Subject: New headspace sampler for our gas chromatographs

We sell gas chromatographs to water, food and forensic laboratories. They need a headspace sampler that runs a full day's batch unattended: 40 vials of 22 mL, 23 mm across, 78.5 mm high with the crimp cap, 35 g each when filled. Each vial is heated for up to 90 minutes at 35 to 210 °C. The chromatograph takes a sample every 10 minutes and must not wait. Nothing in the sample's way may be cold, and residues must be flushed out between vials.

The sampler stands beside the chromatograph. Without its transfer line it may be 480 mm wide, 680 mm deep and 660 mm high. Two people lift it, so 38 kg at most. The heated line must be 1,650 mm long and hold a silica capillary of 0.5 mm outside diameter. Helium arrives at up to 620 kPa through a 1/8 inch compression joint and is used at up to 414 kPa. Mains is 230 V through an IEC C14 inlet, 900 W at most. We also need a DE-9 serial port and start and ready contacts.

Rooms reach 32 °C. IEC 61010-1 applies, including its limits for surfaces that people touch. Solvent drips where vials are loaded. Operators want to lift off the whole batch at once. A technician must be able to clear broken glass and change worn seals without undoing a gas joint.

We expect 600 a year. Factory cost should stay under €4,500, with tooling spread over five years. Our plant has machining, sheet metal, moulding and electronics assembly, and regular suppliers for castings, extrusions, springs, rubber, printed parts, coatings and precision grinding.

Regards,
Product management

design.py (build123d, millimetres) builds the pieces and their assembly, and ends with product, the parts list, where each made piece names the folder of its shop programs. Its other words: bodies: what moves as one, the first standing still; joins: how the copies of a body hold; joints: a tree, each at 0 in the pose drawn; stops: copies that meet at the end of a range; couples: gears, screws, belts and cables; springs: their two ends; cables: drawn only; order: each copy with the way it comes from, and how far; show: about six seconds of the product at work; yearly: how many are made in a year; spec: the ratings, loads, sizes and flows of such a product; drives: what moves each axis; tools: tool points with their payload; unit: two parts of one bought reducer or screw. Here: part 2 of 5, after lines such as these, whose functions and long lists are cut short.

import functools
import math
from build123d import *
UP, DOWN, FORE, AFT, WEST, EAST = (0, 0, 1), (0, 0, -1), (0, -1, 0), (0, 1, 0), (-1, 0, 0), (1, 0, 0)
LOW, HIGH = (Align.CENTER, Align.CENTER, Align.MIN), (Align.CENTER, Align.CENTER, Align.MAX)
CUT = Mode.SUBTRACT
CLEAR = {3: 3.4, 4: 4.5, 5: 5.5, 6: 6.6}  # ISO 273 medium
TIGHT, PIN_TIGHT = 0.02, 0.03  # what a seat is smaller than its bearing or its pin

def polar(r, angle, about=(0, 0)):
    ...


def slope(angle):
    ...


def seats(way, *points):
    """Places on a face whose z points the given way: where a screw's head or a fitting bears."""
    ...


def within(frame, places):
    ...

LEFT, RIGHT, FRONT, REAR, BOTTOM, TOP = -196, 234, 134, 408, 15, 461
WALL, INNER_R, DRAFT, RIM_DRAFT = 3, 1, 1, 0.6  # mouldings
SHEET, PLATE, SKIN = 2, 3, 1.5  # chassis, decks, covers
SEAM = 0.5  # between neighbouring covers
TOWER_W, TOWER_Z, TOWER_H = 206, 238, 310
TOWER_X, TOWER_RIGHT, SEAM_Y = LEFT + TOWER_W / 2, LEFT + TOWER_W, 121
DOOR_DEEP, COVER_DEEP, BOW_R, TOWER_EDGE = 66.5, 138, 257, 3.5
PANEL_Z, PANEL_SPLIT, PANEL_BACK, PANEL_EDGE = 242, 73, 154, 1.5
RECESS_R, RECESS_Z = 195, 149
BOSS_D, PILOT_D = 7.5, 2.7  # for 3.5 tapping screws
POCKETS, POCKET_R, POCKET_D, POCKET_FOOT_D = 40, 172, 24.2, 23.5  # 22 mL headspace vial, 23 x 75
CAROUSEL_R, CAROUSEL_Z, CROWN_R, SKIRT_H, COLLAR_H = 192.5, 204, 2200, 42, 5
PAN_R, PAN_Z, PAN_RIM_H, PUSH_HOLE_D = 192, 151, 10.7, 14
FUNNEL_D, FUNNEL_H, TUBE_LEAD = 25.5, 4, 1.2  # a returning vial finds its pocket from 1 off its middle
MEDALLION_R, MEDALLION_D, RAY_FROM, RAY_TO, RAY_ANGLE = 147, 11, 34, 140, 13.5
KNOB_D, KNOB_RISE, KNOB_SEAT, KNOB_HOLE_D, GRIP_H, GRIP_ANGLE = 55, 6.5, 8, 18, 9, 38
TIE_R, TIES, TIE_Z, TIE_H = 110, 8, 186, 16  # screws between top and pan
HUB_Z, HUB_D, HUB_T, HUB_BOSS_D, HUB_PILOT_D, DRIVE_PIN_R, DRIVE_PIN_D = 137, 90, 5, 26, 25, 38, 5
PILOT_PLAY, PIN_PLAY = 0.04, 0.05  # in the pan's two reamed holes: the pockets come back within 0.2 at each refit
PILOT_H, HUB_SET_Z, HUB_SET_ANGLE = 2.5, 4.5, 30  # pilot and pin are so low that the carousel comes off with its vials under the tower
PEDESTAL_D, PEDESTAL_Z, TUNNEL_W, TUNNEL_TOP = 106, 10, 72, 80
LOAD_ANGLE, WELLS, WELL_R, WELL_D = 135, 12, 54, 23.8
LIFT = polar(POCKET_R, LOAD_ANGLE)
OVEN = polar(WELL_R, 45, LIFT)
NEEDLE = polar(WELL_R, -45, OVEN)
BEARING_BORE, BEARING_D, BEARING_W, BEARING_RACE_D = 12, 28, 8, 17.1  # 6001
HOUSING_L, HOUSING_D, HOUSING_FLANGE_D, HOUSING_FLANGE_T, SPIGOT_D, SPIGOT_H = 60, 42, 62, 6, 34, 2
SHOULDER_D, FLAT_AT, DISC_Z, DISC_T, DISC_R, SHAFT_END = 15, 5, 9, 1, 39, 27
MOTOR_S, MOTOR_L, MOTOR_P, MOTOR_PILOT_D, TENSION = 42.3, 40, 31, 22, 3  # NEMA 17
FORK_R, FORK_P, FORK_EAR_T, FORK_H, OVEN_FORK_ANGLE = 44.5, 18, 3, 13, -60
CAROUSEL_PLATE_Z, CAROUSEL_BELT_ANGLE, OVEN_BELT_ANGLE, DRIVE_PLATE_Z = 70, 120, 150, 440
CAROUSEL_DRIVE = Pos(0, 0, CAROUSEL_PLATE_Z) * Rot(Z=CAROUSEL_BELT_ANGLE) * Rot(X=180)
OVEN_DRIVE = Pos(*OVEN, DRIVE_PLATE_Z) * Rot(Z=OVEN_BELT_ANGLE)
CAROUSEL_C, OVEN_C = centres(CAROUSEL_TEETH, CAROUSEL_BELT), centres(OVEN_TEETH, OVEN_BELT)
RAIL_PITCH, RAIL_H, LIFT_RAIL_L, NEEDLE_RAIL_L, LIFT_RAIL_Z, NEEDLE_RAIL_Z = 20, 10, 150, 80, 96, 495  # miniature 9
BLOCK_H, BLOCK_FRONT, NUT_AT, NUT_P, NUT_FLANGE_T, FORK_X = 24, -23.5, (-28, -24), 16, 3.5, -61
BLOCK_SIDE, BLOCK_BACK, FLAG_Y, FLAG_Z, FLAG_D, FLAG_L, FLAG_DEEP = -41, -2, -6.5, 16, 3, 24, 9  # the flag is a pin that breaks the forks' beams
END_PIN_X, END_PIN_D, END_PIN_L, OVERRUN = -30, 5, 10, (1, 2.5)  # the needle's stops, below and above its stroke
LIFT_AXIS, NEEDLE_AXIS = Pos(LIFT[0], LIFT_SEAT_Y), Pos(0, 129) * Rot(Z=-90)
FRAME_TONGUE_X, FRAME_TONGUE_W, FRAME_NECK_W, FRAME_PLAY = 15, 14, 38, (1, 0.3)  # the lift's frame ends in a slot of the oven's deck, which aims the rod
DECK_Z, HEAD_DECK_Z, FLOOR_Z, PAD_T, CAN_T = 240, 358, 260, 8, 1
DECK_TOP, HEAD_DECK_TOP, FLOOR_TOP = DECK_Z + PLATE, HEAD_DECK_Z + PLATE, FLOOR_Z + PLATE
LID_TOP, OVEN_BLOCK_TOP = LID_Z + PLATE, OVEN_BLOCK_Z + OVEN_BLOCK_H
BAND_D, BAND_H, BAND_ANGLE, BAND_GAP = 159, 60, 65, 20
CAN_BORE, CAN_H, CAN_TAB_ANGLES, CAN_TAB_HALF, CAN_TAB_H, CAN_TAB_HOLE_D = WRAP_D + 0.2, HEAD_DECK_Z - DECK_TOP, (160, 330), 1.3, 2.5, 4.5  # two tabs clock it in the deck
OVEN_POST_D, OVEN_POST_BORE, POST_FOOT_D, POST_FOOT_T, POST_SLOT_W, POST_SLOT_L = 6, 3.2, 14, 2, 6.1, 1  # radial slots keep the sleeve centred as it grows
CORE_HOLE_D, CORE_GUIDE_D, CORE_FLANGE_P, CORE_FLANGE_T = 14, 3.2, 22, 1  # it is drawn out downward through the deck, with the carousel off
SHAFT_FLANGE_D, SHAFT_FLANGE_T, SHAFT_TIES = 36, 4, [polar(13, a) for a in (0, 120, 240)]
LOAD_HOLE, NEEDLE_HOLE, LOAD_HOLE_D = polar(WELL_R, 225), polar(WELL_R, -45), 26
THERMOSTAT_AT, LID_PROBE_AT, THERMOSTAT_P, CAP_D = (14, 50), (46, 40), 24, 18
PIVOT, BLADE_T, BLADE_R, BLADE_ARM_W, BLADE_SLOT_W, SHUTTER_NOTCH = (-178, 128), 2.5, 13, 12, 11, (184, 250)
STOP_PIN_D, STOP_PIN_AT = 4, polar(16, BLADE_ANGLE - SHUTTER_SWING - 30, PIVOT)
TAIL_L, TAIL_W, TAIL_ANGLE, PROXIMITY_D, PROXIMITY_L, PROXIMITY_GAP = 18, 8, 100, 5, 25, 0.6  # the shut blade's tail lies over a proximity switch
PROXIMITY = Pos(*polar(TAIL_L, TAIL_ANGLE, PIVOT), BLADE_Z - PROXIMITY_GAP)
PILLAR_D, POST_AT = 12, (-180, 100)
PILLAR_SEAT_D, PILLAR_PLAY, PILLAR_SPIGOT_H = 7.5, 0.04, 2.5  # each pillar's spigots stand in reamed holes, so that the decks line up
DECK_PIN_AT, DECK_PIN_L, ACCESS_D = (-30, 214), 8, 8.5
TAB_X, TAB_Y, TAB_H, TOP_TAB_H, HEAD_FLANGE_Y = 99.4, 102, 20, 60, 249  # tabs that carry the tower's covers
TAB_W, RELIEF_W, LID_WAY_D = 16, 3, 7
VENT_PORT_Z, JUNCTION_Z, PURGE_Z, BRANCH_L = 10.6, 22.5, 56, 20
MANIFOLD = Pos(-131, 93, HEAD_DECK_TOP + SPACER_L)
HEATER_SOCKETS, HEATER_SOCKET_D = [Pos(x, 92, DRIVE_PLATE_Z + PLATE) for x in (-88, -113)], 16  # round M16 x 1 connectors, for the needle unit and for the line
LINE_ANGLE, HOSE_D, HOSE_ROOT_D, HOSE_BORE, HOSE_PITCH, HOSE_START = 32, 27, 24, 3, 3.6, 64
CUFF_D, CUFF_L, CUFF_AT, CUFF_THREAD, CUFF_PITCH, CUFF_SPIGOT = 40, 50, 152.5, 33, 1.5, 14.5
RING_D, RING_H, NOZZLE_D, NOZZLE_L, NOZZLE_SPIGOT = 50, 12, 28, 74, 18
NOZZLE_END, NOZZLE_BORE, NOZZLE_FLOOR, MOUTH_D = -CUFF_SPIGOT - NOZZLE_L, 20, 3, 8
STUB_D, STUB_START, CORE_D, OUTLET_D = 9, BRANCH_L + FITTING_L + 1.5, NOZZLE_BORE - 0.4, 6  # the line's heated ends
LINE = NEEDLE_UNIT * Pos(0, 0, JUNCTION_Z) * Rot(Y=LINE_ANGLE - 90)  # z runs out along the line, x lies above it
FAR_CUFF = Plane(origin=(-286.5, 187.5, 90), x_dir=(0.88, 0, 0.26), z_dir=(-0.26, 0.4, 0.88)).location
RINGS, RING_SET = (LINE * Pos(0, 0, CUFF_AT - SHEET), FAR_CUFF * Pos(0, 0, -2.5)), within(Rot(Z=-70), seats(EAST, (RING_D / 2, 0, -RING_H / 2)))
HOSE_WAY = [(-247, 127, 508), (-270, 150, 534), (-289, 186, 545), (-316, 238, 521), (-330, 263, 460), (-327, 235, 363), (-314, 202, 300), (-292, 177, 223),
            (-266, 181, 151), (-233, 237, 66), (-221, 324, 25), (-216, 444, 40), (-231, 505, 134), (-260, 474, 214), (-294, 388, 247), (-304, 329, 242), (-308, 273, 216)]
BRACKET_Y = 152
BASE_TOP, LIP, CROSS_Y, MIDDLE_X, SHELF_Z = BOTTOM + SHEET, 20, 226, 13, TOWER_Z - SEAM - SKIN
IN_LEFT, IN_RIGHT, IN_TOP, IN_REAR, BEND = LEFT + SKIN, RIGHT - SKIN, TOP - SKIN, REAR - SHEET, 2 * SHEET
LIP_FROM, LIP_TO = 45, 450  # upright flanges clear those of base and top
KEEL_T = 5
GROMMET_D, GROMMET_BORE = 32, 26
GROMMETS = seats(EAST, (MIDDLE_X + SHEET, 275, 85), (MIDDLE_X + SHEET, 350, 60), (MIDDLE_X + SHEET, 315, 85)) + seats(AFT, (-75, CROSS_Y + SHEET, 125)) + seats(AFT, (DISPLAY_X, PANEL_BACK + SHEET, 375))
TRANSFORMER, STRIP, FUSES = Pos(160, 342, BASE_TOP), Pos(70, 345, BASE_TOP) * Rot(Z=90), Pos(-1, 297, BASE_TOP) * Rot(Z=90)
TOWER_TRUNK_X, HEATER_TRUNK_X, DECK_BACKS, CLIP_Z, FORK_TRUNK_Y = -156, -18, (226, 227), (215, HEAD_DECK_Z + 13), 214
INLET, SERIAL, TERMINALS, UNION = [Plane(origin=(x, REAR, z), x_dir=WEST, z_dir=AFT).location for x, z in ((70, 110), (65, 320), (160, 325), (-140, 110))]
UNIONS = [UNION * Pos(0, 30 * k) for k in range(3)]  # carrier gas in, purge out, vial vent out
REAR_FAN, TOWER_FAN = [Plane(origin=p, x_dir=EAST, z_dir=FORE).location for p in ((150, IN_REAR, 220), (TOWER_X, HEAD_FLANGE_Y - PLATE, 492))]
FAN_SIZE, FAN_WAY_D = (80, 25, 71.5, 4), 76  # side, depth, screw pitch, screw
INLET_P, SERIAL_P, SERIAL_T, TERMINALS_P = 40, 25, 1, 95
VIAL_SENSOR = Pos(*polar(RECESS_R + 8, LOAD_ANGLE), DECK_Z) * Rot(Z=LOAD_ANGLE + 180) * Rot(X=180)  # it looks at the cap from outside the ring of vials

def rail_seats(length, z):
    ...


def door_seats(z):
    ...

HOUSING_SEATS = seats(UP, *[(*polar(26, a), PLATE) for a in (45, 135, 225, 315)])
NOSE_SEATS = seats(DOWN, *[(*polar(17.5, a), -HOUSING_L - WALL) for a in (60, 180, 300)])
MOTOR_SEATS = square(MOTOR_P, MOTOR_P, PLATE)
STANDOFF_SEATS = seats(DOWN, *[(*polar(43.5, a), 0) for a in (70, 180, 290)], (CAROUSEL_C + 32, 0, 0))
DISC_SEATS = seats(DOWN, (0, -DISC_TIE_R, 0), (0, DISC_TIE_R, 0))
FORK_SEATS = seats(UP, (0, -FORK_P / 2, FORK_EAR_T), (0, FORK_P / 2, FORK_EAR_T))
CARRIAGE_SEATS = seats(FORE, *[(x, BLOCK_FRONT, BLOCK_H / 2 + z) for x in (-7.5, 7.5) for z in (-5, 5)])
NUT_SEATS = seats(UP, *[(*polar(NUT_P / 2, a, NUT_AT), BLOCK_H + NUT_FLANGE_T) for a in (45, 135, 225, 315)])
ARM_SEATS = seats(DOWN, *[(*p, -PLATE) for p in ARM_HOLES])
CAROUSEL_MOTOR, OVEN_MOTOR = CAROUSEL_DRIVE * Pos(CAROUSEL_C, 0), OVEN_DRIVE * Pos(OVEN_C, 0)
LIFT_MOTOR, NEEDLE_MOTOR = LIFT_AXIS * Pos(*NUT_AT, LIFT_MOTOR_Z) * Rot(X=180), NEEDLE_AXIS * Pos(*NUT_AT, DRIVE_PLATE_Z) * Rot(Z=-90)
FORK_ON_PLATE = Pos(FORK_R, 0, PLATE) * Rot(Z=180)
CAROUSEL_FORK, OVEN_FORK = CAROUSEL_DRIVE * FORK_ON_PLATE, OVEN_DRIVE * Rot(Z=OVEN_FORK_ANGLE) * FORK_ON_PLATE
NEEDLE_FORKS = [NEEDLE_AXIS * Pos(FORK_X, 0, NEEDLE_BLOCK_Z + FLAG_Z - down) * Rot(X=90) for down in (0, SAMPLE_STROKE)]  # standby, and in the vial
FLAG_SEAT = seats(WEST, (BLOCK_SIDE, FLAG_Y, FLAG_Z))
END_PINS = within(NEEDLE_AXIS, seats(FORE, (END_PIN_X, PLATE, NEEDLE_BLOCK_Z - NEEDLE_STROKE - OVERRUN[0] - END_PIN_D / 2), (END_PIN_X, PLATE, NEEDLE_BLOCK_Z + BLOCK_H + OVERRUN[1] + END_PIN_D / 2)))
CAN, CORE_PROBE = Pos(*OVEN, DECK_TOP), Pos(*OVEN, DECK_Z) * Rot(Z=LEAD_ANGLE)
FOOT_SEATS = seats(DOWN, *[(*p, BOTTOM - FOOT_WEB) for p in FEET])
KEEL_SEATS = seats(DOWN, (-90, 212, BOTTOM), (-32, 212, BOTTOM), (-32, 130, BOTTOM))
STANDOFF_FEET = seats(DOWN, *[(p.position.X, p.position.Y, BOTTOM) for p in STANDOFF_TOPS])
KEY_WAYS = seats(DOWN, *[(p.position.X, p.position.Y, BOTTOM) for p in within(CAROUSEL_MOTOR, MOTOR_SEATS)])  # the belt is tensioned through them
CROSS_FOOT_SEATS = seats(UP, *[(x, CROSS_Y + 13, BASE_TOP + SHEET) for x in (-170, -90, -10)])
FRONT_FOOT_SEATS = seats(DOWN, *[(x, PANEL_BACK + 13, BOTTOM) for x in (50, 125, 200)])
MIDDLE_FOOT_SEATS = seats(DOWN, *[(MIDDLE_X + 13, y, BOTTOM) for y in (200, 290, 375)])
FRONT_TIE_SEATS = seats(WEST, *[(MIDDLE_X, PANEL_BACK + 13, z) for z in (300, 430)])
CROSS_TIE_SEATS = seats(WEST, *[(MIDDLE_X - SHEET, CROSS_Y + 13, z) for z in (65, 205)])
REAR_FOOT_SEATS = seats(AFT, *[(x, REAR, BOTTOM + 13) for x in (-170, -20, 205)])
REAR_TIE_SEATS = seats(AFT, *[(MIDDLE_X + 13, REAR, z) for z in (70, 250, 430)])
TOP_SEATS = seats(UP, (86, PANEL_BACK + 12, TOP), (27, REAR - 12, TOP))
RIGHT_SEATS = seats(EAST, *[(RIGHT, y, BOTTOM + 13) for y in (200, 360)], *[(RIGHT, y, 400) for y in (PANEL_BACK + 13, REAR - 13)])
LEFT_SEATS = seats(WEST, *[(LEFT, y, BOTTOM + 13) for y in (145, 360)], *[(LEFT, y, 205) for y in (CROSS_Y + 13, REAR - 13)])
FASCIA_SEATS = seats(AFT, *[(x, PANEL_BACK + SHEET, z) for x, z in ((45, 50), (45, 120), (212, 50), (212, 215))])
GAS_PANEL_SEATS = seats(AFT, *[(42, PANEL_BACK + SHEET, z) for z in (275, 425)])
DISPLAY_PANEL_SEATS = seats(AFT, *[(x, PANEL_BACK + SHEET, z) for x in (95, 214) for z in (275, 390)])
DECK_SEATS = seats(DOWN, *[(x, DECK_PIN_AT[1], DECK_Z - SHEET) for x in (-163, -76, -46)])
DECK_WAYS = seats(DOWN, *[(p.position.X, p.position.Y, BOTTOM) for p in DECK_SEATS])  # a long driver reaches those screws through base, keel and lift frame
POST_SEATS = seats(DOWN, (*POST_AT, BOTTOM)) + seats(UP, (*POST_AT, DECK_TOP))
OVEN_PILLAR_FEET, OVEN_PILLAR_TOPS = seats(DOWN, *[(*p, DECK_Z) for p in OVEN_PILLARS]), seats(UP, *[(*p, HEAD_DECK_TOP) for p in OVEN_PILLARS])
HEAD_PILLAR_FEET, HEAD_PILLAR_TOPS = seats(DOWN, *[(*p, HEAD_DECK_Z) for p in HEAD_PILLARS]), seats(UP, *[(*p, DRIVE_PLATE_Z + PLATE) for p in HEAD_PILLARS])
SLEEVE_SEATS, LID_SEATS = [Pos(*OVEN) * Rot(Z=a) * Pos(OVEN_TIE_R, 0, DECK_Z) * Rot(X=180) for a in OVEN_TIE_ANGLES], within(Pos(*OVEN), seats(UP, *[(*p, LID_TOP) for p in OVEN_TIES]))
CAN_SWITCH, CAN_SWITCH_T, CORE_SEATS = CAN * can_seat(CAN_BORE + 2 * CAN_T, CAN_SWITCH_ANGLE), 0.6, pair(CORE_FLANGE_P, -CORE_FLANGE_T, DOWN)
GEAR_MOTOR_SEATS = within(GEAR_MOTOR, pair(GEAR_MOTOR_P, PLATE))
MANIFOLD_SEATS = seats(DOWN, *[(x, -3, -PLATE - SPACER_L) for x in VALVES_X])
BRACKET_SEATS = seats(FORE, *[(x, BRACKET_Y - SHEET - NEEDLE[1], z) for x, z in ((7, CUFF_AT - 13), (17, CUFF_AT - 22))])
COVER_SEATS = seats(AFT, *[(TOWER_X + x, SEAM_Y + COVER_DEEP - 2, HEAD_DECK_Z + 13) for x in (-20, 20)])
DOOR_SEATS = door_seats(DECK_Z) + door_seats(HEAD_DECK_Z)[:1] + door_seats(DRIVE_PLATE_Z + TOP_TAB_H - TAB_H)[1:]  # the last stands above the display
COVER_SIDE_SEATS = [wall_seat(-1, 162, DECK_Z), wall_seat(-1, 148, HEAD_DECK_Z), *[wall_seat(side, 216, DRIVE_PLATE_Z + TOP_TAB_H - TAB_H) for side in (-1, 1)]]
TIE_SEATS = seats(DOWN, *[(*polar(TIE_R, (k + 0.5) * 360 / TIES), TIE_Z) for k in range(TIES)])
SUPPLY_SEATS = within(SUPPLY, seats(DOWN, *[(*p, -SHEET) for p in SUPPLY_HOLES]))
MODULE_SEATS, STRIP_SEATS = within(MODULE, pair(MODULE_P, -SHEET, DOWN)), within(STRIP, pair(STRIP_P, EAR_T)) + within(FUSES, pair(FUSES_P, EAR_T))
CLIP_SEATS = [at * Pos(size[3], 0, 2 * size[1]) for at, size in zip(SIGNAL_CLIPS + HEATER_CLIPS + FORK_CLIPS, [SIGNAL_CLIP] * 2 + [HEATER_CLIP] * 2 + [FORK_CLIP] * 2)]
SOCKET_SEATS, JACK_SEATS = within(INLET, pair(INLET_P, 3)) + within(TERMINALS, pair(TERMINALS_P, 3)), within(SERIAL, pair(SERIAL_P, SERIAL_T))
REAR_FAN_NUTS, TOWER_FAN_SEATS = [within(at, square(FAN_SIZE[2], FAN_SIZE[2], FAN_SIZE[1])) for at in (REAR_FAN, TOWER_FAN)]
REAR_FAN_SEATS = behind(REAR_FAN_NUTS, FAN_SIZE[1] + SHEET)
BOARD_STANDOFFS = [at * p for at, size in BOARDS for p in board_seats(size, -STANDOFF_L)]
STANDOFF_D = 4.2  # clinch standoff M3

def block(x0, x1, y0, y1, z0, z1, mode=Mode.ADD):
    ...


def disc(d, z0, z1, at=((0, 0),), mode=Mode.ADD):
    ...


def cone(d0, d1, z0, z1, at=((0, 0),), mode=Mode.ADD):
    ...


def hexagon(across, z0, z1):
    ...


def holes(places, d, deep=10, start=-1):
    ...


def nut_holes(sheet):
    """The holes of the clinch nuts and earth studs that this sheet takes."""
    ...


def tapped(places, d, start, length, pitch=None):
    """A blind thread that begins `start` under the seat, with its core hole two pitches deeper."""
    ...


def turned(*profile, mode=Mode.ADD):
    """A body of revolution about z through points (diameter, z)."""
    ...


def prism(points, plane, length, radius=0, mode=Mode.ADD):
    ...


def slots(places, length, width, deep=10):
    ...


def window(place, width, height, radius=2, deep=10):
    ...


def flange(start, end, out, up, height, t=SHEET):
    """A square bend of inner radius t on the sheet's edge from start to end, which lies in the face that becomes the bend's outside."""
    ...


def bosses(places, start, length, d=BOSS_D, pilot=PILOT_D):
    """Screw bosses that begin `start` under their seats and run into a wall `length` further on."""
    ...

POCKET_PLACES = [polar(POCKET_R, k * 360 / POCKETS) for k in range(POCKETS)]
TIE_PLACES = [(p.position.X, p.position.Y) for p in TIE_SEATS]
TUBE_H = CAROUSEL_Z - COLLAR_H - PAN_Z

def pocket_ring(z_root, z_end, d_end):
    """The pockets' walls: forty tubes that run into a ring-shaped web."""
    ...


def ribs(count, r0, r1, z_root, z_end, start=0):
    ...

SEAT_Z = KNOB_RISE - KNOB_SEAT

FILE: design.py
def crowned(inset=0):
    """The skirt under a shallow dome, which passes through z = 0 on the pockets' circle."""
    foot, high = 2 * (CAROUSEL_R - inset), SKIRT_H + 10
    with BuildPart() as body:
        cone(foot, foot - 2 * high * slope(DRAFT), -SKIRT_H, high - SKIRT_H)
        with Locations((0, 0, -math.sqrt(CROWN_R**2 - POCKET_R**2))):
            Sphere(CROWN_R - inset, rotation=(0, 90, 0), mode=Mode.INTERSECT)
        fillet(body.faces().filter_by(GeomType.SPHERE).edges(), INNER_R if inset else 2)
        cone(KNOB_D + 1 + 2 * inset, KNOB_D + 1.4 + 2 * inset, SEAT_Z - inset, KNOB_RISE + 1, mode=CUT)
    return body.part


@functools.cache
def carousel_top_body():
    with BuildPart() as marks:  # fields for the pockets' numbers, and a ray after every tenth pocket
        with BuildSketch():
            with PolarLocations(MEDALLION_R, POCKETS):
                Circle(MEDALLION_D / 2)
            with PolarLocations((RAY_FROM + RAY_TO) / 2, 4, RAY_ANGLE):
                Rectangle(RAY_TO - RAY_FROM, 1.2)
        extrude(amount=KNOB_RISE + 1)
        add(Pos(0, 0, -0.4) * crowned(), mode=CUT)
    with BuildPart() as body:
        add(crowned())
        cone(POCKET_D - 0.2, POCKET_D - 0.15, -COLLAR_H, -FUNNEL_H, POCKET_PLACES, CUT)
        cone(POCKET_D - 0.15, FUNNEL_D + (FUNNEL_D - POCKET_D + 0.15) / 2, -FUNNEL_H, FUNNEL_H / 2, POCKET_PLACES, CUT)
        add(marks.part, mode=CUT)
    return body.part


def carousel_top_moulding():
    with BuildPart() as room:
        add(crowned(WALL))
        add(pocket_ring(0, -COLLAR_H, POCKET_D + 3.6), mode=CUT)
        add(ribs(TIES, KNOB_D / 2 + 2, POCKET_R - 15, KNOB_RISE, SEAT_Z - 2), mode=CUT)
    with BuildPart() as top:
        add(carousel_top_body())
        add(room.part, mode=CUT)
        bosses(within(Pos(0, 0, -CAROUSEL_Z), TIE_SEATS), WALL, TIE_H)
    return top.part


def make_carousel_top():
    with BuildPart() as top:
        add(carousel_top_moulding())
        disc(KNOB_HOLE_D, SEAT_Z - WALL, SEAT_Z, mode=CUT)
    return top.part


@functools.cache
def carousel_pan_body():
    with BuildPart() as body:
        cone(2 * PAN_R, 2 * (PAN_R + PAN_RIM_H * slope(RIM_DRAFT)), 0, PAN_RIM_H)
        fillet(body.edges().filter_by(GeomType.CIRCLE).sort_by(Axis.Z)[0], 2)
    return body.part


WELL_H, WELL_MOUTH_D, WELL_END_D = TIE_Z - PAN_Z, 9.5, 8.2  # the screws' wells in the pan
LUG_H, LUG_GAP, COLUMN_BORE = 2.5, BOSS_D + 0.1, HUB_PILOT_D + 0.6  # each boss of the top stands between two lugs, which centre and clock it
PAN_HOLES = seats(DOWN, (0, 0, 0), (*polar(DRIVE_PIN_R, 180), 0))


def carousel_pan_moulding():
    seat, hub_h = WELL_H + WALL, CAROUSEL_Z + SEAT_Z - WALL - PAN_Z
    with BuildPart() as well:
        cone(14.5, 13.1, WALL, seat + LUG_H)
        prism([(-LUG_GAP / 2, seat), (LUG_GAP / 2, seat), (LUG_GAP / 2 + 0.1, seat + LUG_H), (-LUG_GAP / 2 - 0.1, seat + LUG_H)], Plane.YZ.offset(-10), 20, mode=CUT)
    with BuildPart() as pan:
        add(carousel_pan_body())
        cone(2 * PAN_R - 5, 2 * PAN_R - 4.6, WALL, PAN_RIM_H, mode=CUT)
        fillet(pan.edges().filter_by(GeomType.CIRCLE).filter_by_position(Axis.Z, WALL, WALL), INNER_R)
        add(pocket_ring(WALL, TUBE_H, POCKET_D + 3.2))
        cone(COLUMN_BORE + 7, COLUMN_BORE + 6, WALL, hub_h)
        with PolarLocations(TIE_R, TIES, 180 / TIES):
            add(well.part)
        add(ribs(TIES, COLUMN_BORE / 2 + 2, POCKET_R - 13, WALL, 12, 180 / TIES))
        cone(POCKET_FOOT_D - 0.2, POCKET_D, WALL, TUBE_H - TUBE_LEAD, POCKET_PLACES, CUT)
        cone(POCKET_D, POCKET_D + 0.6, TUBE_H - TUBE_LEAD, TUBE_H, POCKET_PLACES, CUT)
        cone(COLUMN_BORE, COLUMN_BORE + 1, WALL, hub_h, mode=CUT)
        cone(WELL_MOUTH_D, WELL_END_D, 0, WELL_H, TIE_PLACES, CUT)
        disc(4, WELL_H, seat, TIE_PLACES, CUT)
        disc(PUSH_HOLE_D, 0, WALL, POCKET_PLACES, CUT)
    return pan.part


def make_carousel_pan():
    with BuildPart() as pan:
        add(carousel_pan_moulding())
        holes(PAN_HOLES[:1], HUB_PILOT_D, WALL)
        holes(PAN_HOLES[1:], DRIVE_PIN_D + PIN_PLAY, WALL)
    return pan.part


KNOB_WALL, KNOB_BOSS, KNOB_RING, KNOB_RIBS = 2.5, (16.5, 11, 16), (26.6, 31), 6  # boss: its diameters and depth; the ring bears over the pan's column
STUD_D, STUD_L, STUD_HEAD, STUD_THREAD = 6, 60, (10, 4), 12  # ISO 4017, its head moulded into the knob
STUD_Z = -KNOB_WALL - STUD_HEAD[1]


@functools.cache
def knob_body():
    """A flush disc with two arched ribs for the fingers."""
    arch = ((KNOB_D / 2) ** 2 + (GRIP_H - 1) ** 2) / (2 * (GRIP_H - 1))
    with BuildPart() as body:
        with BuildSketch(Plane.YZ):
            with BuildLine():
                Polyline((0, -KNOB_SEAT), (KNOB_D, -KNOB_SEAT), (KNOB_D, 0), (10.5, 0))
                RadiusArc((10.5, 0), (6.1, 4), 4.5)
                Polyline((6.1, 4), (5.5, GRIP_H + 1), (2.9, GRIP_H + 1), (2.3, 2))
                RadiusArc((2.3, 2), (0, 0), 2.35)
                Line((0, 0), (0, -KNOB_SEAT))
            make_face()
            mirror(about=Plane.YZ)
        extrude(amount=KNOB_D, both=True)
        with Locations((0, 0, GRIP_H - arch)):
            Cylinder(arch, 3 * KNOB_D, rotation=(90, 0, 0), mode=Mode.INTERSECT)
        cone(KNOB_D, KNOB_D - 0.7, -KNOB_SEAT, GRIP_H + 2, mode=Mode.INTERSECT)
    return body.part


def make_knob_stud():
    with BuildPart() as bolt:
        hexagon(STUD_HEAD[0], 0, STUD_HEAD[1])
        turned((0, 0), (STUD_D, 0), (STUD_D, 0.7 - STUD_L), (STUD_D - 1.4, -STUD_L), (0, -STUD_L))
    return bolt.part


def make_knob():
    with BuildPart() as knob:
        add(knob_body())
        cone(KNOB_D - 5, KNOB_D - 5.3, -KNOB_SEAT, -KNOB_WALL, mode=CUT)
        turned((KNOB_RING[0], -KNOB_SEAT), (KNOB_RING[1], -KNOB_SEAT), (KNOB_RING[1] + 0.2, -KNOB_WALL), (KNOB_RING[0] - 0.2, -KNOB_WALL))
        add(ribs(KNOB_RIBS, KNOB_BOSS[1] / 2, KNOB_RING[0] / 2 + 1, -KNOB_WALL, -KNOB_SEAT, 30))
        cone(KNOB_BOSS[1], KNOB_BOSS[0], -KNOB_BOSS[2], -KNOB_WALL)
        add(Pos(0, 0, STUD_Z) * make_knob_stud(), mode=CUT)
    return knob.part


PEDESTAL_FLOOR, PEDESTAL_TOP, CUP_D = CAROUSEL_PLATE_Z + HOUSING_L + WALL, RECESS_Z, 98.4  # the hub turns in a cup in its top
KEY_HOLE, KEY_HOLE_D = within(Rot(Z=HUB_SET_ANGLE), seats(EAST, (PEDESTAL_D / 2, 0, HUB_Z + HUB_SET_Z - PEDESTAL_Z))), 5


@functools.cache
def pedestal_body(inset=0):
    """A round column, with a low tunnel for the belt toward the fascia."""
    high, half = (PEDESTAL_FLOOR - inset if inset else PEDESTAL_TOP) - PEDESTAL_Z, TUNNEL_W / 2 - inset
    roof = TUNNEL_TOP - PEDESTAL_Z - inset
    with BuildPart() as body:
        prism([(-half, 0), (half, 0), (half - roof * slope(DRAFT), roof), (roof * slope(DRAFT) - half, roof)], Plane.YZ.rotated((0, 0, CAROUSEL_BELT_ANGLE)), 100)
        with Locations((TOWER_X, SEAM_Y - DOOR_DEEP + BOW_R)):
            Cone(BOW_R + SEAM - inset, BOW_R + SEAM - inset + 100 * slope(RIM_DRAFT), 100, align=LOW, mode=CUT)
        cone(PEDESTAL_D - 2 * inset, PEDESTAL_D - 2 * inset - 2 * high * slope(RIM_DRAFT), 0, high)
        fillet(body.edges().filter_by(GeomType.CIRCLE).sort_by(Axis.Z)[-1], INNER_R)
        if not inset:
            cone(CUP_D, CUP_D + 0.6, PEDESTAL_FLOOR - PEDESTAL_Z, high, mode=CUT)
            fillet(body.edges().filter_by(GeomType.CIRCLE).filter_by_position(Axis.Z, PEDESTAL_FLOOR - PEDESTAL_Z, PEDESTAL_FLOOR - PEDESTAL_Z), INNER_R)
    return body.part


def pedestal_moulding():
    with BuildPart() as pedestal:
        add(pedestal_body())
        add(pedestal_body(WALL), mode=CUT)
        holes(seats(UP, (0, 0, PEDESTAL_FLOOR - PEDESTAL_Z)), 20)
        holes(within(Pos(0, 0, -PEDESTAL_Z) * CAROUSEL_DRIVE, NOSE_SEATS), CLEAR[3])
    return pedestal.part


def make_pedestal():
    with BuildPart() as pedestal:
        add(pedestal_moulding())
        holes(KEY_HOLE, KEY_HOLE_D)  # for the hub's set screw
    return pedestal.part


# ---- Transfer line: cuff, ring and nozzle have their origin at the cuff's shoulder, +z toward the hose
CUFF_BORE = HOSE_D + 0.1


def make_cuff():
    with BuildPart() as cuff:
        root = CUFF_THREAD - 1.6 * CUFF_PITCH
        turned((CUFF_BORE, -CUFF_SPIGOT), (root, -CUFF_SPIGOT), (CUFF_THREAD, 1.2 - CUFF_SPIGOT), (CUFF_THREAD, -2.5), (root, -2.5), (root, 0), (CUFF_D - 2, 0), (CUFF_D, 1),
               (CUFF_D, CUFF_L - 0.8), (CUFF_D - 1.6, CUFF_L), (CUFF_BORE + 1.6, CUFF_L), (CUFF_BORE, CUFF_L - 0.8))
    return cuff.part


def make_ring_nut():
    with BuildPart() as ring:
        turned((CUFF_THREAD, -RING_H), (RING_D - 3, -RING_H), (RING_D, 1.5 - RING_H), (RING_D, -1.5), (RING_D - 3, 0), (CUFF_THREAD, 0))
        holes(RING_SET, 4)
    return ring.part


SLEEVE_OD, SLEEVE_BORE, LINE_SLEEVE_END = 15, 9.5, 48
SLEEVE_SET_SEAT = seats(FORE, (0, -SLEEVE_OD / 2, LINE_SLEEVE_END - 4))


def make_line_sleeve():
    """It bridges from the needle body to the line's heated stub; with its set screw loose it slides back and bares the capillary's nut."""
    with BuildPart() as sleeve:
        disc(SLEEVE_OD, BRANCH_L, LINE_SLEEVE_END)
        chamfer(sleeve.edges().filter_by(GeomType.CIRCLE), 0.3)
        disc(SLEEVE_BORE, BRANCH_L, LINE_SLEEVE_END, mode=CUT)
        holes(SLEEVE_SET_SEAT, 3, SLEEVE_OD / 2)
    return sleeve.part


def make_nozzle():
    """A shell over the line's heated end; it seats in the chromatograph's injector adapter."""
    end, top = NOZZLE_END, NOZZLE_SPIGOT - CUFF_SPIGOT
    with BuildPart() as nozzle:
        turned((MOUTH_D, end), (NOZZLE_D - 3, end), (NOZZLE_D, end + 1.5), (NOZZLE_D, -CUFF_SPIGOT), (HOSE_D, -CUFF_SPIGOT), (HOSE_D, top - 0.5),
               (HOSE_D - 1, top), (NOZZLE_BORE, top), (NOZZLE_BORE, end + NOZZLE_FLOOR), (MOUTH_D, end + NOZZLE_FLOOR))
    return nozzle.part


@functools.cache
def hose_path():
    inner, out = Plane(LINE), Plane(FAR_CUFF)
    a, b, c, d = inner.from_local_coords((0, 0, HOSE_START)), inner.from_local_coords((0, 0, CUFF_AT + CUFF_L + 4)), out.from_local_coords((0, 0, CUFF_L + 4)), out.from_local_coords((0, 0, 5))
    with BuildLine() as path:
        Line(a, b)
        Spline(b, *HOSE_WAY, c, tangents=(inner.z_dir, -out.z_dir), tangent_scalars=(1, 1))
        Line(c, d)
    return path.wire()


def make_hose():
    """Corrugated conduit round the line's heater, foam and guide tube; it is plain where the cuffs are glued on.

    The heater runs on past the conduit at both ends: in a steel stub to the capillary's nut, and in its foam to the nozzle's mouth.
    """
    path, frames, across = hose_path(), [], Vector(AFT)
    count = 2 * round(path.length / HOSE_PITCH)
    for k in range(count + 1):
        along = path.tangent_at(k / count)
        across = (across - along * across.dot(along)).normalized()
        frames.append(Plane(origin=path.position_at(k / count), x_dir=across, z_dir=along))
    cuffs = [(CUFF_AT - CUFF_SPIGOT - HOSE_START, CUFF_AT + CUFF_L - HOSE_START), (path.length - CUFF_L + 5, path.length)]
    plain = [any(start < path.length * k / count < end for start, end in cuffs) for k in range(count + 1)]
    outside = [Wire.make_circle((HOSE_ROOT_D if k % 2 else HOSE_D) / 2, f) for k, f in enumerate(frames) if not (k % 2 and plain[k])]
    stub, floor, mouth = frames[0].offset(STUB_START - HOSE_START), *[frames[-1].offset(5 - z) for z in (NOZZLE_END + NOZZLE_FLOOR + 0.5, NOZZLE_END)]
    near, far = [(STUB_D, stub), (STUB_D, frames[0])], [(CORE_D, frames[-1]), (CORE_D, floor), (OUTLET_D, floor), (OUTLET_D, mouth)]
    outside = [Wire.make_circle(d / 2, f) for d, f in near] + outside + [Wire.make_circle(d / 2, f) for d, f in far]
    inside = [Wire.make_circle(HOSE_BORE / 2, f) for f in [stub, *frames[:-6:8], frames[-1], mouth]]
    skins = [Face.make_surface_from_curves(a.edge(), b.edge()) for rings in (outside, inside) for a, b in zip(rings, rings[1:])]
    return Solid(Shell(skins + [Face(outside[k], [inside[k]]) for k in (0, -1)])).fix()


# ---- Sheet covers
def make_top_cover():
    with BuildPart() as cover:
        block(TOWER_RIGHT + SEAM, RIGHT - 2 * SKIN, PANEL_BACK + SEAM, REAR, IN_TOP, TOP)
        flange((RIGHT - 2 * SKIN, PANEL_BACK + SEAM, TOP), (RIGHT - 2 * SKIN, REAR, TOP), EAST, DOWN, TOP - BOTTOM, SKIN)
        holes(TOP_SEATS + RIGHT_SEATS, CLEAR[4])
        nut_holes("Top cover")
    return cover.part


def make_left_cover():
    top, start = SHELF_Z + SKIN, SEAM_Y + COVER_DEEP - 21
    with BuildPart() as cover:
        prism([(SEAM_Y + SEAM, BOTTOM), (REAR, BOTTOM), (REAR, top - 2 * SKIN), (start - 3, top - 2 * SKIN), (start - 3, top), (SEAM_Y + SEAM, top)], Plane.YZ.offset(LEFT), SKIN)
        flange((LEFT, start, top - 2 * SKIN), (LEFT, REAR, top - 2 * SKIN), UP, EAST, MIDDLE_X - SEAM - LEFT, SKIN)
        with BuildSketch(Plane.XY.offset(SHELF_Z)):  # the shelf follows the tower's bowed back
            with Locations((TOWER_X, SEAM_Y + COVER_DEEP - BOW_R)):
                Circle(BOW_R - 4)
            with Locations((TOWER_X, start + 20)):
                Rectangle(TOWER_W - 12, 42, mode=Mode.INTERSECT)
        extrude(amount=SKIN, mode=CUT)
        holes(LEFT_SEATS, CLEAR[4])
        nut_holes("Left cover")
    return cover.part


# ---- Chassis
PLATE_NECK, TONGUE_R, KEY_WAY_D = 25, PEDESTAL_D / 2 - 4.5, 7  # the neck is half the width of the keel and of the carousel's plate


def make_base():
    left, right, front, rear, tab = IN_LEFT + BEND, IN_RIGHT - BEND, FRONT + 6, IN_REAR - BEND, TOWER_X - TAB_X + BEND
    with BuildPart() as base:
        with BuildSketch(Plane.XY.offset(BOTTOM)):
            with BuildLine():
                Polyline((4, 82), (4, front), (right, front), (right, rear), (left, rear), (left, SEAM_Y + 2), (tab, SEAM_Y + 2), (tab, 82))
                ThreePointArc((tab, 82), (TOWER_X, SEAM_Y - DOOR_DEEP + 7), (4, 82))
            make_face()
            Circle(TONGUE_R)
            Rectangle(100, 2 * PLATE_NECK + 4, CAROUSEL_BELT_ANGLE, align=(Align.MIN, Align.CENTER))
            with Locations((-140, 262), (58, 293), (105, 293), (205, 293)):  # cooling air comes in here
                with GridLocations(1, 8, 1, 3):
                    SlotOverall(36, 4, mode=CUT)
        extrude(amount=SHEET)
        flange((left, SEAM_Y + 4, BOTTOM), (left, rear - 2, BOTTOM), WEST, UP, LIP)
        flange((right, PANEL_BACK + 8, BOTTOM), (right, rear - 2, BOTTOM), EAST, UP, LIP)
        flange((left + 2, rear, BOTTOM), (MIDDLE_X - 6, rear, BOTTOM), AFT, UP, LIP)
        flange((MIDDLE_X + 28, rear, BOTTOM), (right - 2, rear, BOTTOM), AFT, UP, LIP)
        flange((tab, TAB_Y - 10, BOTTOM), (tab, TAB_Y + 10, BOTTOM), WEST, UP, LIP)
        nut_holes("Base")
        holes(KEY_WAYS, KEY_WAY_D)
        holes(SUPPLY_SEATS, CLEAR[3])
        holes(FOOT_SEATS[4:] + KEEL_SEATS + STANDOFF_FEET + MODULE_SEATS + FRONT_FOOT_SEATS + MIDDLE_FOOT_SEATS, CLEAR[4])
        holes(POST_SEATS[:1], PILLAR_SEAT_D)
        holes(DECK_WAYS, ACCESS_D)
        holes([TRANSFORMER], CLEAR[6])
    return base.part


def make_keel():
    """It carries the carousel's drive, and leads a push on the carousel's rim back to the cross wall."""
    with BuildPart() as keel:
        with BuildSketch(Plane.XY.offset(BASE_TOP)):
            Circle(TONGUE_R)
            Rectangle(150, 2 * PLATE_NECK, CAROUSEL_BELT_ANGLE, align=(Align.MIN, Align.CENTER))
            Polygon((-102, CROSS_Y - 4), (-102, 125), (-70, 90), (-24, 90), (-20, 110), (-20, CROSS_Y - 4), align=None)
        extrude(amount=KEEL_T)
        holes(FOOT_SEATS[4:] + KEEL_SEATS, 4, 15)
        holes(STANDOFF_FEET, CLEAR[4])
        holes(KEY_WAYS, KEY_WAY_D)
        holes(DECK_WAYS[1:], ACCESS_D)
    return keel.part


RECESS_LOW, RECESS_HIGH = RECESS_Z - 6, PANEL_Z  # the walls' notches for the carousel's recess

def make_front_wall():
    left, right, low, high, notch = MIDDLE_X + SHEET + BEND, IN_RIGHT - BEND, BASE_TOP + BEND, IN_TOP - BEND, 131
    with BuildPart() as wall:
        prism([(left, low), (right, low), (right, high), (left, high), (left, RECESS_HIGH + BEND), (notch, RECESS_HIGH + BEND), (notch, RECESS_LOW), (left, RECESS_LOW)], Plane.XZ.offset(-PANEL_BACK - SHEET), SHEET)
        flange((left + 18, PANEL_BACK, low), (right - 4, PANEL_BACK, low), DOWN, AFT, LIP)
        flange((left + 18, PANEL_BACK, high), (right - 4, PANEL_BACK, high), UP, AFT, LIP)
        flange((right, PANEL_BACK, LIP_FROM), (right, PANEL_BACK, LIP_TO), EAST, AFT, LIP)
        flange((left, PANEL_BACK, 280), (left, PANEL_BACK, LIP_TO), WEST, AFT, LIP)
        flange((left, PANEL_BACK, RECESS_HIGH + BEND), (notch - 4, PANEL_BACK, RECESS_HIGH + BEND), DOWN, AFT, RECESS_R + WALL - PANEL_BACK)  # the recess's ceiling
        nut_holes("Front wall")
        holes(FASCIA_SEATS + GAS_PANEL_SEATS + DISPLAY_PANEL_SEATS, 4.2)
        holes(GROMMETS[4:], GROMMET_D)
    return wall.part


def make_middle_wall():
    front, rear, low, high, notch = PANEL_BACK + SHEET, IN_REAR - BEND, BASE_TOP + BEND, IN_TOP - BEND, RECESS_R + WALL + 3
    with BuildPart() as wall:
        prism([(front, low), (rear, low), (rear, high), (front, high), (front, RECESS_HIGH), (notch, RECESS_HIGH), (notch, RECESS_LOW), (front, RECESS_LOW)], Plane.YZ.offset(MIDDLE_X), SHEET)
        flange((MIDDLE_X, front + 24, low), (MIDDLE_X, rear - 8, low), DOWN, EAST, LIP)
        flange((MIDDLE_X, front + 4, high), (MIDDLE_X, rear - 18, high), UP, EAST, LIP)
        flange((MIDDLE_X, rear, LIP_FROM), (MIDDLE_X, rear, LIP_TO), AFT, EAST, LIP)
        holes(FRONT_TIE_SEATS, CLEAR[4])
        nut_holes("Middle wall")
        holes(BOARD_STANDOFFS[:8], STANDOFF_D, 1, -3)
        holes(GROMMETS[:3], GROMMET_D)
    return wall.part


def make_cross_wall():
    left, right, low, high, back = IN_LEFT + BEND, MIDDLE_X - BEND, BASE_TOP + BEND, DECK_Z - BEND, CROSS_Y + SHEET
    with BuildPart() as wall:
        block(left, right, CROSS_Y, back, low, high)
        flange((left + 6, CROSS_Y, low), (right - 4, CROSS_Y, low), DOWN, AFT, LIP)
        flange((left, CROSS_Y, LIP_FROM), (left, CROSS_Y, high - 10), WEST, AFT, LIP)
        flange((right, CROSS_Y, LIP_FROM), (right, CROSS_Y, high - 10), EAST, AFT, LIP)
        flange((-171, back, high), (-20, back, high), UP, FORE, LIP + SHEET)
        holes(CROSS_FOOT_SEATS + CROSS_TIE_SEATS + DECK_SEATS, CLEAR[4])
        toward_post = math.degrees(math.atan2(DECK_PIN_AT[1] - POST_AT[1], DECK_PIN_AT[0] - POST_AT[0]))
        slots([Pos(*DECK_PIN_AT, DECK_Z) * Rot(Z=toward_post)], 1.5, STOP_PIN_D + 0.2, SHEET + 1)  # the deck's pin clocks the tower about the post
        nut_holes("Cross wall")
        holes(GROMMETS[3:4], GROMMET_D)
    return wall.part


def make_rear_panel():
    left, right, shelf, high = IN_LEFT + BEND, IN_RIGHT - BEND, SHELF_Z - BEND, IN_TOP - BEND
    with BuildPart() as panel:
        prism([(left, BOTTOM), (right, BOTTOM), (right, high), (MIDDLE_X, high), (MIDDLE_X, shelf), (left, shelf)], Plane.XZ.offset(-REAR), SHEET)
        flange((right, REAR, LIP_FROM), (right, REAR, LIP_TO), EAST, FORE, LIP)
        flange((left, REAR, LIP_FROM), (left, REAR, shelf - 7), WEST, FORE, LIP)
        flange((MIDDLE_X + 4, REAR, high), (right - 4, REAR, high), UP, FORE, LIP)
        flange((left + 4, REAR, shelf), (MIDDLE_X - 6, REAR, shelf), UP, FORE, LIP)
        holes(REAR_FOOT_SEATS + REAR_TIE_SEATS + REAR_FAN_SEATS, CLEAR[4])
        nut_holes("Rear panel")
        holes(SOCKET_SEATS, CLEAR[3])
        holes(BOARD_STANDOFFS[8:], STANDOFF_D, 1, -3)
        holes(UNIONS, UNION_THREAD + 0.5)
        window(INLET, 27.5, 47.5)  # IEC 60320 C14 with switch and fuse
        window(SERIAL, 20.5, 11.4, 2.5)  # DE-9, IEC 60807-3 shell size E
        slots([SERIAL], SERIAL_P, 3.2)
        window(TERMINALS, 85, 13)
        for k in range(-4, 5):  # the fan's grille
            slots([REAR_FAN * Pos(0, 8 * k, 0)], 2 * math.sqrt(38**2 - (8 * k) ** 2) - 8, 5)
    return panel.part


PILLAR_THREAD = 13


def pillar(length, low=PILLAR_SPIGOT_H):
    """A bar with a spigot at each end; its lower shoulder lies on z = 0."""
    spigot, high = PILLAR_SEAT_D - PILLAR_PLAY, length + PILLAR_SPIGOT_H
    with BuildPart() as bar:
        turned((0, -low), (spigot - 0.6, -low), (spigot, 0.3 - low), (spigot, 0), (PILLAR_D - 1, 0), (PILLAR_D, 0.5), (PILLAR_D, length - 0.5), (PILLAR_D - 1, length),
               (spigot, length), (spigot, high - 0.3), (spigot - 0.6, high), (0, high))
        tapped(seats(UP, (0, 0, high)) + seats(DOWN, (0, 0, -low)), 5, 0, PILLAR_THREAD)
    return bar.part


def make_post():
    return pillar(DECK_Z - BASE_TOP, SHEET - 0.5)


def make_oven_pillar():
    return pillar(HEAD_DECK_Z - DECK_TOP)


def make_head_pillar():
    return pillar(DRIVE_PLATE_Z - HEAD_DECK_TOP)


def deck(z, rear, tabs):
    """A plate of the tower's plan, with tabs for the door, the left one first; its rear corners leave room for the cables."""
    left, right = TOWER_X - TAB_X + 2 * PLATE, TOWER_X + TAB_X - 2 * PLATE
    with BuildPart() as plate:
        with BuildSketch(Plane.XY.offset(z)):
            with BuildLine():
                Polyline((right, 79), (right, 128), (5, 136), (5, 184), (right, 192), (right, DECK_BACKS[1]), (-22, DECK_BACKS[1]), (-50, rear), (-125, rear), (-142, DECK_BACKS[0]), (left, DECK_BACKS[0]), (left, 79))
                ThreePointArc((left, 79), (TOWER_X, SEAM_Y - DOOR_DEEP + 5.5), (right, 79))
            make_face()
        extrude(amount=PLATE)
        for x, way in ((left, WEST), (right, EAST))[:tabs]:
            flange((x, TAB_Y - TAB_W / 2, z), (x, TAB_Y + TAB_W / 2, z), way, UP, TAB_H, PLATE)
        holes(door_seats(z)[:tabs], 3, 7)
    return plate.part


def cover_tab(seat, z, height=TAB_H):
    """A tapped tab, between two reliefs, on which a side wall of the tower's cover is screwed."""
    out = Plane(seat).z_dir
    x, y = seat.position.X - out.X * (WALL + 0.25 + 2 * PLATE), seat.position.Y
    block(x - out.X * RELIEF_W, x + out.X * 10, y - TAB_W / 2 - RELIEF_W, y + TAB_W / 2 + RELIEF_W, z, z + PLATE, CUT)
    block(x - out.X * RELIEF_W, x, y - TAB_W / 2, y + TAB_W / 2, z, z + PLATE)
    flange((x, y - TAB_W / 2, z), (x, y + TAB_W / 2, z), out, UP, height, PLATE)
    holes([seat], 3, 7)


def make_oven_deck():
    with BuildPart() as plate:
        add(deck(DECK_Z, 250, 2))
        cover_tab(COVER_SIDE_SEATS[0], DECK_Z)
        with Locations(LIFT_AXIS * Pos(FRAME_TONGUE_X, PLATE / 2, DECK_Z)):
            Box(FRAME_TONGUE_W + FRAME_PLAY[0], PLATE + FRAME_PLAY[1], PLATE, align=LOW, mode=CUT)
        disc(CAN_TAB_HOLE_D, DECK_Z, DECK_TOP, [polar(CAN_BORE / 2 + CAN_T / 2, a, OVEN) for a in CAN_TAB_ANGLES], CUT)
        disc(CORE_HOLE_D, DECK_Z, DECK_TOP, [OVEN], CUT)
        holes(within(CORE_PROBE, CORE_SEATS), 3)
        holes([PROXIMITY], PROXIMITY_D + 0.2, PROXIMITY_L)
        holes(DECK_SEATS, 4)
        holes(OVEN_PILLAR_FEET + POST_SEATS[1:], PILLAR_SEAT_D, 4)
        slots(SLEEVE_SEATS, POST_SLOT_L, POST_SLOT_W)
        holes(GEAR_MOTOR_SEATS, CLEAR[3])
        holes(within(VIAL_SENSOR, FORK_SEATS), 3)
        holes(seats(UP, (*LIFT, DECK_TOP)), LOAD_HOLE_D)
        holes(seats(UP, (*PIVOT, DECK_TOP)), 7.2)
        holes(seats(UP, (*STOP_PIN_AT, DECK_TOP), (*DECK_PIN_AT, DECK_TOP)), STOP_PIN_D - PIN_TIGHT)
    return plate.part


LEAD_BUSH, LEAD_BUSH_D, LEAD_BUSH_BORE = Pos(*OVEN, HEAD_DECK_TOP) * Rot(Z=BAND_ANGLE) * Pos(78.5, 0), 12, 8  # straight over the band heater's terminals


def make_head_deck():
    rear = HEAD_FLANGE_Y - 2 * PLATE
    with BuildPart() as plate:
        add(deck(HEAD_DECK_Z, rear, 1))
        flange((TOWER_X - 29, rear, HEAD_DECK_Z), (TOWER_X + 29, rear, HEAD_DECK_Z), AFT, UP, TAB_H, PLATE)
        cover_tab(COVER_SIDE_SEATS[1], HEAD_DECK_Z)
        flange((TOWER_TRUNK_X - 20, DECK_BACKS[0], HEAD_DECK_Z), (TOWER_TRUNK_X + 4, DECK_BACKS[0], HEAD_DECK_Z), AFT, UP, TAB_H, PLATE)  # for the cables' clips
        flange((HEATER_TRUNK_X - 2, DECK_BACKS[1], HEAD_DECK_Z), (HEATER_TRUNK_X + 16, DECK_BACKS[1], HEAD_DECK_Z), AFT, UP, TAB_H, PLATE)
        holes(CLIP_SEATS[1:4:2], 4, 6)
        holes(COVER_SEATS, 3, 12)
        holes(LID_SEATS, LID_WAY_D, 0, LID_TOP - HEAD_DECK_TOP)  # with these screws and the pillars' out, head, block and lid lift off as one
        holes(OVEN_PILLAR_TOPS + HEAD_PILLAR_FEET, PILLAR_SEAT_D, 4)
        holes(within(MANIFOLD, MANIFOLD_SEATS), CLEAR[4])
        nut_holes("Head deck")
        holes(seats(UP, (*OVEN, HEAD_DECK_TOP)), 20)
        window(Pos(NEEDLE[0] + 3, NEEDLE[1], HEAD_DECK_TOP), 56, 22, 3)
        window(Pos(*OVEN, HEAD_DECK_TOP) * Pos(*THERMOSTAT_AT), 36, 24, 6)  # the cut-out comes out through it
        holes([Pos(*OVEN, HEAD_DECK_TOP) * Pos(*LID_PROBE_AT)], 10)
        holes([LEAD_BUSH], LEAD_BUSH_D)
    return plate.part


def motor_slots(motor):
    slots(within(motor, MOTOR_SEATS), TENSION, CLEAR[3])
    slots([motor * Pos(0, 0, PLATE)], TENSION, MOTOR_PILOT_D + 0.2)


def make_drive_plate():
    z, right, front = DRIVE_PLATE_Z, NEEDLE_AXIS.position.X - PLATE, BRACKET_Y + 2 * PLATE
    with BuildPart() as plate:
        tab, rear, half = TOWER_X + TAB_X - 2 * PLATE, HEAD_FLANGE_Y - 2 * PLATE, FAN_SIZE[0] / 2 + 3
        notch = [(-31, 114), (-31, 135), (-58, 135), (-58, 114)]  # the needle unit lifts out through it
        ledge = [(-66, 106), (-74, 106), (-74, 79), (-127, 79), (-127, 106), (-100, 106)]  # for the heaters' sockets
        prism([(right, 112), (tab, 112), (tab, 92), (-20, 92), *notch, *ledge, (-132, front), (-188, front), (-188, 231), (-146, 231), (TOWER_X - half, rear), (TOWER_X + half, rear), (right, 226)], Plane.XY.offset(z), PLATE)
        flange((right, 115, z), (right, 199, z), EAST, UP, NEEDLE_RAIL_Z + NEEDLE_RAIL_L / 2 - z, PLATE)  # the needle's rail stands on it
        flange((-172, front, z), (-138, front, z), FORE, UP, 26, PLATE)
        flange((tab, TAB_Y - TAB_W / 2, z), (tab, TAB_Y + TAB_W / 2, z), EAST, UP, TOP_TAB_H, PLATE)
        flange((TOWER_X - half, rear, z), (TOWER_X + half, rear, z), AFT, UP, TOWER_FAN.position.Z + half - z, PLATE)  # the tower's fan blows out through it
        for seat in COVER_SIDE_SEATS[2:]:
            cover_tab(seat, z, TOP_TAB_H)
        holes(DOOR_SEATS[3:], 3, 7)
        holes(CLIP_SEATS[4:], 4)
        holes(HEAD_PILLAR_TOPS, PILLAR_SEAT_D, 4)
        holes(HEATER_SOCKETS, HEATER_SOCKET_D + 0.2)
        holes(within(OVEN_DRIVE, HOUSING_SEATS), CLEAR[4])
        holes([OVEN_DRIVE * Pos(0, 0, PLATE)], SPIGOT_D + 0.2)
        motor_slots(OVEN_MOTOR)
        holes(within(NEEDLE_MOTOR, MOTOR_SEATS), CLEAR[3])
        holes([NEEDLE_MOTOR * Pos(0, 0, PLATE)], MOTOR_PILOT_D + 0.2)
        holes([f * p for f in (OVEN_FORK, *NEEDLE_FORKS) for p in FORK_SEATS] + within(NEEDLE_AXIS, rail_seats(NEEDLE_RAIL_L, NEEDLE_RAIL_Z)), 3)
        holes(TOWER_FAN_SEATS, 4, FAN_SIZE[1] + PLATE + 1, FAN_SIZE[1] - 1)
        holes([TOWER_FAN], FAN_WAY_D)
        holes(within(LINE, BRACKET_SEATS), 3)
        holes(END_PINS, END_PIN_D - PIN_TIGHT, 1, -PLATE - 1)
    return plate.part


def make_cuff_bracket():  # in the line's frame
    edge = BRACKET_Y - NEEDLE[1] - BEND
    with BuildPart() as bracket:
        with BuildSketch(Plane.XY.offset(CUFF_AT - SHEET)):
            Circle(23)
            with Locations((0, edge / 2)):
                Rectangle(46, edge)
            Circle(CUFF_THREAD / 2 + 0.25, mode=CUT)
        extrude(amount=SHEET)
        flange((-1, edge, CUFF_AT), (23, edge, CUFF_AT), AFT, DOWN, 29)
        holes(BRACKET_SEATS, CLEAR[3])
    return bracket.part


# ---- Rotary drives
def make_carousel_plate():
    """Its standoffs shift 0.5 on their screws, and are tightened from below with a gauge that stands in a pocket and in the oven's well."""
    with BuildPart() as plate:
        with BuildSketch():
            Circle(PEDESTAL_D / 2 - 4.2)
            with Locations((CAROUSEL_C / 2 + 20, 0)):
                RectangleRounded(CAROUSEL_C + 40, 2 * PLATE_NECK, 5)
        extrude(amount=PLATE)
        holes(HOUSING_SEATS + STANDOFF_SEATS, CLEAR[4])
        holes([Pos(0, 0, PLATE)], SPIGOT_D + 0.3)
        holes(within(FORK_ON_PLATE, FORK_SEATS), 3)
        motor_slots(Pos(CAROUSEL_C, 0))
    return plate.part


def make_spindle_housing():
    end, c, seat, inner = -HOUSING_L, 0.5, BEARING_D - TIGHT, BEARING_D - 4
    with BuildPart() as housing:
        turned((BEARING_D + 2 * c, SPIGOT_H), (SPIGOT_D - 2 * c, SPIGOT_H), (SPIGOT_D, SPIGOT_H - c), (SPIGOT_D, 0), (HOUSING_FLANGE_D - 2 * c, 0), (HOUSING_FLANGE_D, -c),
               (HOUSING_FLANGE_D, c - HOUSING_FLANGE_T), (HOUSING_FLANGE_D - 2 * c, -HOUSING_FLANGE_T), (HOUSING_D, -HOUSING_FLANGE_T), (HOUSING_D, end + c), (HOUSING_D - 2 * c, end),
               (BEARING_D + 2 * c, end), (seat, end + c), (seat, end + BEARING_W), (inner, end + BEARING_W), (inner, SPIGOT_H - BEARING_W), (seat, SPIGOT_H - BEARING_W), (seat, SPIGOT_H - c))
        holes(HOUSING_SEATS, 4)
        tapped(NOSE_SEATS, 3, WALL, 7)
    return housing.part


CLIP_GROOVE_D, CLIP_GROOVE_W = 11.5, 1.1  # DIN 471, 12 x 1


def spindle(*rest):
    """What both shafts share: the pulley's end with its flat, the circlip's groove, two bearing seats and the shoulder."""
    with BuildPart() as shaft:
        turned((0, SHAFT_END), (BEARING_BORE - 1, SHAFT_END), (BEARING_BORE, SHAFT_END - 0.5), (BEARING_BORE, SPIGOT_H + CLIP_GROOVE_W), (CLIP_GROOVE_D, SPIGOT_H + CLIP_GROOVE_W), (CLIP_GROOVE_D, SPIGOT_H),
               (BEARING_BORE, SPIGOT_H), (BEARING_BORE, -HOUSING_L), (SHOULDER_D, -HOUSING_L), *rest)
        block(FLAT_AT, 10, -10, 10, DISC_Z, SHAFT_END, CUT)
    return shaft.part


HUB_H = PAN_Z + PILOT_H - HUB_Z
HUB_SEAT = CAROUSEL_PLATE_Z - HUB_Z  # in the drive's frame
HUB_FLAT, SPINDLE_NOSE = HUB_SEAT - 2, HUB_SEAT - HUB_H


def make_carousel_spindle():
    with BuildPart() as shaft:
        add(spindle((SHOULDER_D, HUB_SEAT), (BEARING_BORE - 0.02, HUB_SEAT), (BEARING_BORE - 0.02, SPINDLE_NOSE + 0.5), (BEARING_BORE - 1, SPINDLE_NOSE), (0, SPINDLE_NOSE)))
        block(-10, 10, FLAT_AT, 10, HUB_FLAT, SPINDLE_NOSE, CUT)
        tapped(seats(DOWN, (0, 0, SPINDLE_NOSE)), STUD_D, 0, STUD_THREAD)
    return shaft.part


SHAFT_FOOT, SHAFT_PILOT_H, SHAFT_BORE, SHAFT_BORE_L = OVEN_BLOCK_TOP - DRIVE_PLATE_Z, 3, 8, 32


def make_oven_shaft():
    top, end = SHAFT_FOOT + SHAFT_FLANGE_T, SHAFT_FOOT - SHAFT_PILOT_H
    with BuildPart() as shaft:
        add(spindle((SHOULDER_D, top), (SHAFT_FLANGE_D - 1, top), (SHAFT_FLANGE_D, top - 0.5), (SHAFT_FLANGE_D, SHAFT_FOOT + 0.5), (SHAFT_FLANGE_D - 1, SHAFT_FOOT), (BEARING_BORE - 0.04, SHAFT_FOOT),
                    (BEARING_BORE - 0.04, end + 0.5), (BEARING_BORE - 1, end), (SHAFT_BORE, end), (SHAFT_BORE, end + SHAFT_BORE_L), (0, end + SHAFT_BORE_L)))  # hollow, so that little heat reaches the bearings
        holes(SHAFT_SEATS, CLEAR[4], 5)
        tapped(DRAW_SEAT, 5, 0, DRAW_THREAD)  # a draw screw lifts the block into its bearings for the circlip
    return shaft.part


DRAW_SEAT, DRAW_THREAD = seats(UP, (0, 0, SHAFT_END)), 10
SHAFT_SEATS = seats(UP, *[(*p, SHAFT_FOOT + SHAFT_FLANGE_T) for p in SHAFT_TIES])
HUB_PIN_SEAT = seats(UP, (*polar(DRIVE_PIN_R, 180), PAN_Z - HUB_Z))
HUB_SET_SEAT = within(Rot(Z=HUB_SET_ANGLE), seats(EAST, (HUB_BOSS_D / 2, 0, HUB_SET_Z)))


def make_carousel_hub():
    top, under, pilot, c = PAN_Z - HUB_Z, PAN_Z - HUB_Z - HUB_T, HUB_PILOT_D - PILOT_PLAY, 0.5
    with BuildPart() as hub:
        turned((BEARING_BORE + 2 * c, 0), (HUB_BOSS_D - 2 * c, 0), (HUB_BOSS_D, c), (HUB_BOSS_D, under), (HUB_D - 2 * c, under), (HUB_D, under + c), (HUB_D, top - c), (HUB_D - 2 * c, top),
               (pilot, top), (pilot, HUB_H - 1), (pilot - 2, HUB_H), (BEARING_BORE + 2 * c, HUB_H), (BEARING_BORE, HUB_H - c), (BEARING_BORE, c))
        holes(HUB_PIN_SEAT, DRIVE_PIN_D - PIN_TIGHT, HUB_T)
        holes(HUB_SET_SEAT, 4, 9)
    return hub.part


def index_disc(count, first):
    """A slot for each position; the wide one is home. The D-hole only clocks it: it is screwed to its pulley."""
    with BuildPart() as wheel:
        with BuildSketch():
            Circle(DISC_R)
            with PolarLocations(FORK_R - 10.5, count, first):
                Rectangle(5, 1.5, mode=CUT)
            with PolarLocations(FORK_R - 10.5, 1, first):
                Rectangle(5, 3.5, mode=CUT)
        extrude(amount=DISC_T)
        with BuildSketch():
            Circle(BEARING_BORE / 2 + 0.08)
            with Locations((FLAT_AT + 5.08, 0)):
                Rectangle(10, 20, mode=CUT)
        extrude(amount=DISC_T, mode=CUT)
        holes(DISC_SEATS, CLEAR[3])
    return wheel.part


def make_carousel_disc():
    return index_disc(POCKETS, 0)


def make_oven_disc():
    return index_disc(WELLS, OVEN_FORK_ANGLE)


# ---- Linear drives
NUT_BARREL_D, BLOCK_CORNER = 10.2, 4.5


def make_carriage_block():
    with BuildPart() as carrier:
        with BuildSketch() as plan:
            with BuildLine():
                Polyline((12, -RAIL_H), (12, BLOCK_FRONT), (-15, BLOCK_FRONT), (-15, -37), (BLOCK_SIDE, -37), (BLOCK_SIDE, BLOCK_BACK), (-22, BLOCK_BACK), (-16, -RAIL_H), close=True)
            make_face()
            fillet([v for v in plan.vertices() if (round(v.X, 1), round(v.Y, 1)) in ((-15, BLOCK_FRONT), (-16, -RAIL_H))], BLOCK_CORNER)
            with Locations(NUT_AT):
                Circle(NUT_BARREL_D / 2 + 0.1, mode=CUT)
        extrude(amount=BLOCK_H)
        holes(CARRIAGE_SEATS, CLEAR[3], 15)
        tapped(NUT_SEATS, 3, NUT_FLANGE_T, 6)
        tapped(ARM_SEATS, 4, PLATE, 7)
        holes(FLAG_SEAT, FLAG_D - PIN_TIGHT, FLAG_DEEP + 0.5)
    return carrier.part


NEEDLE_IN_ARM = (NEEDLE_AXIS.inverse() * Pos(*NEEDLE)).position
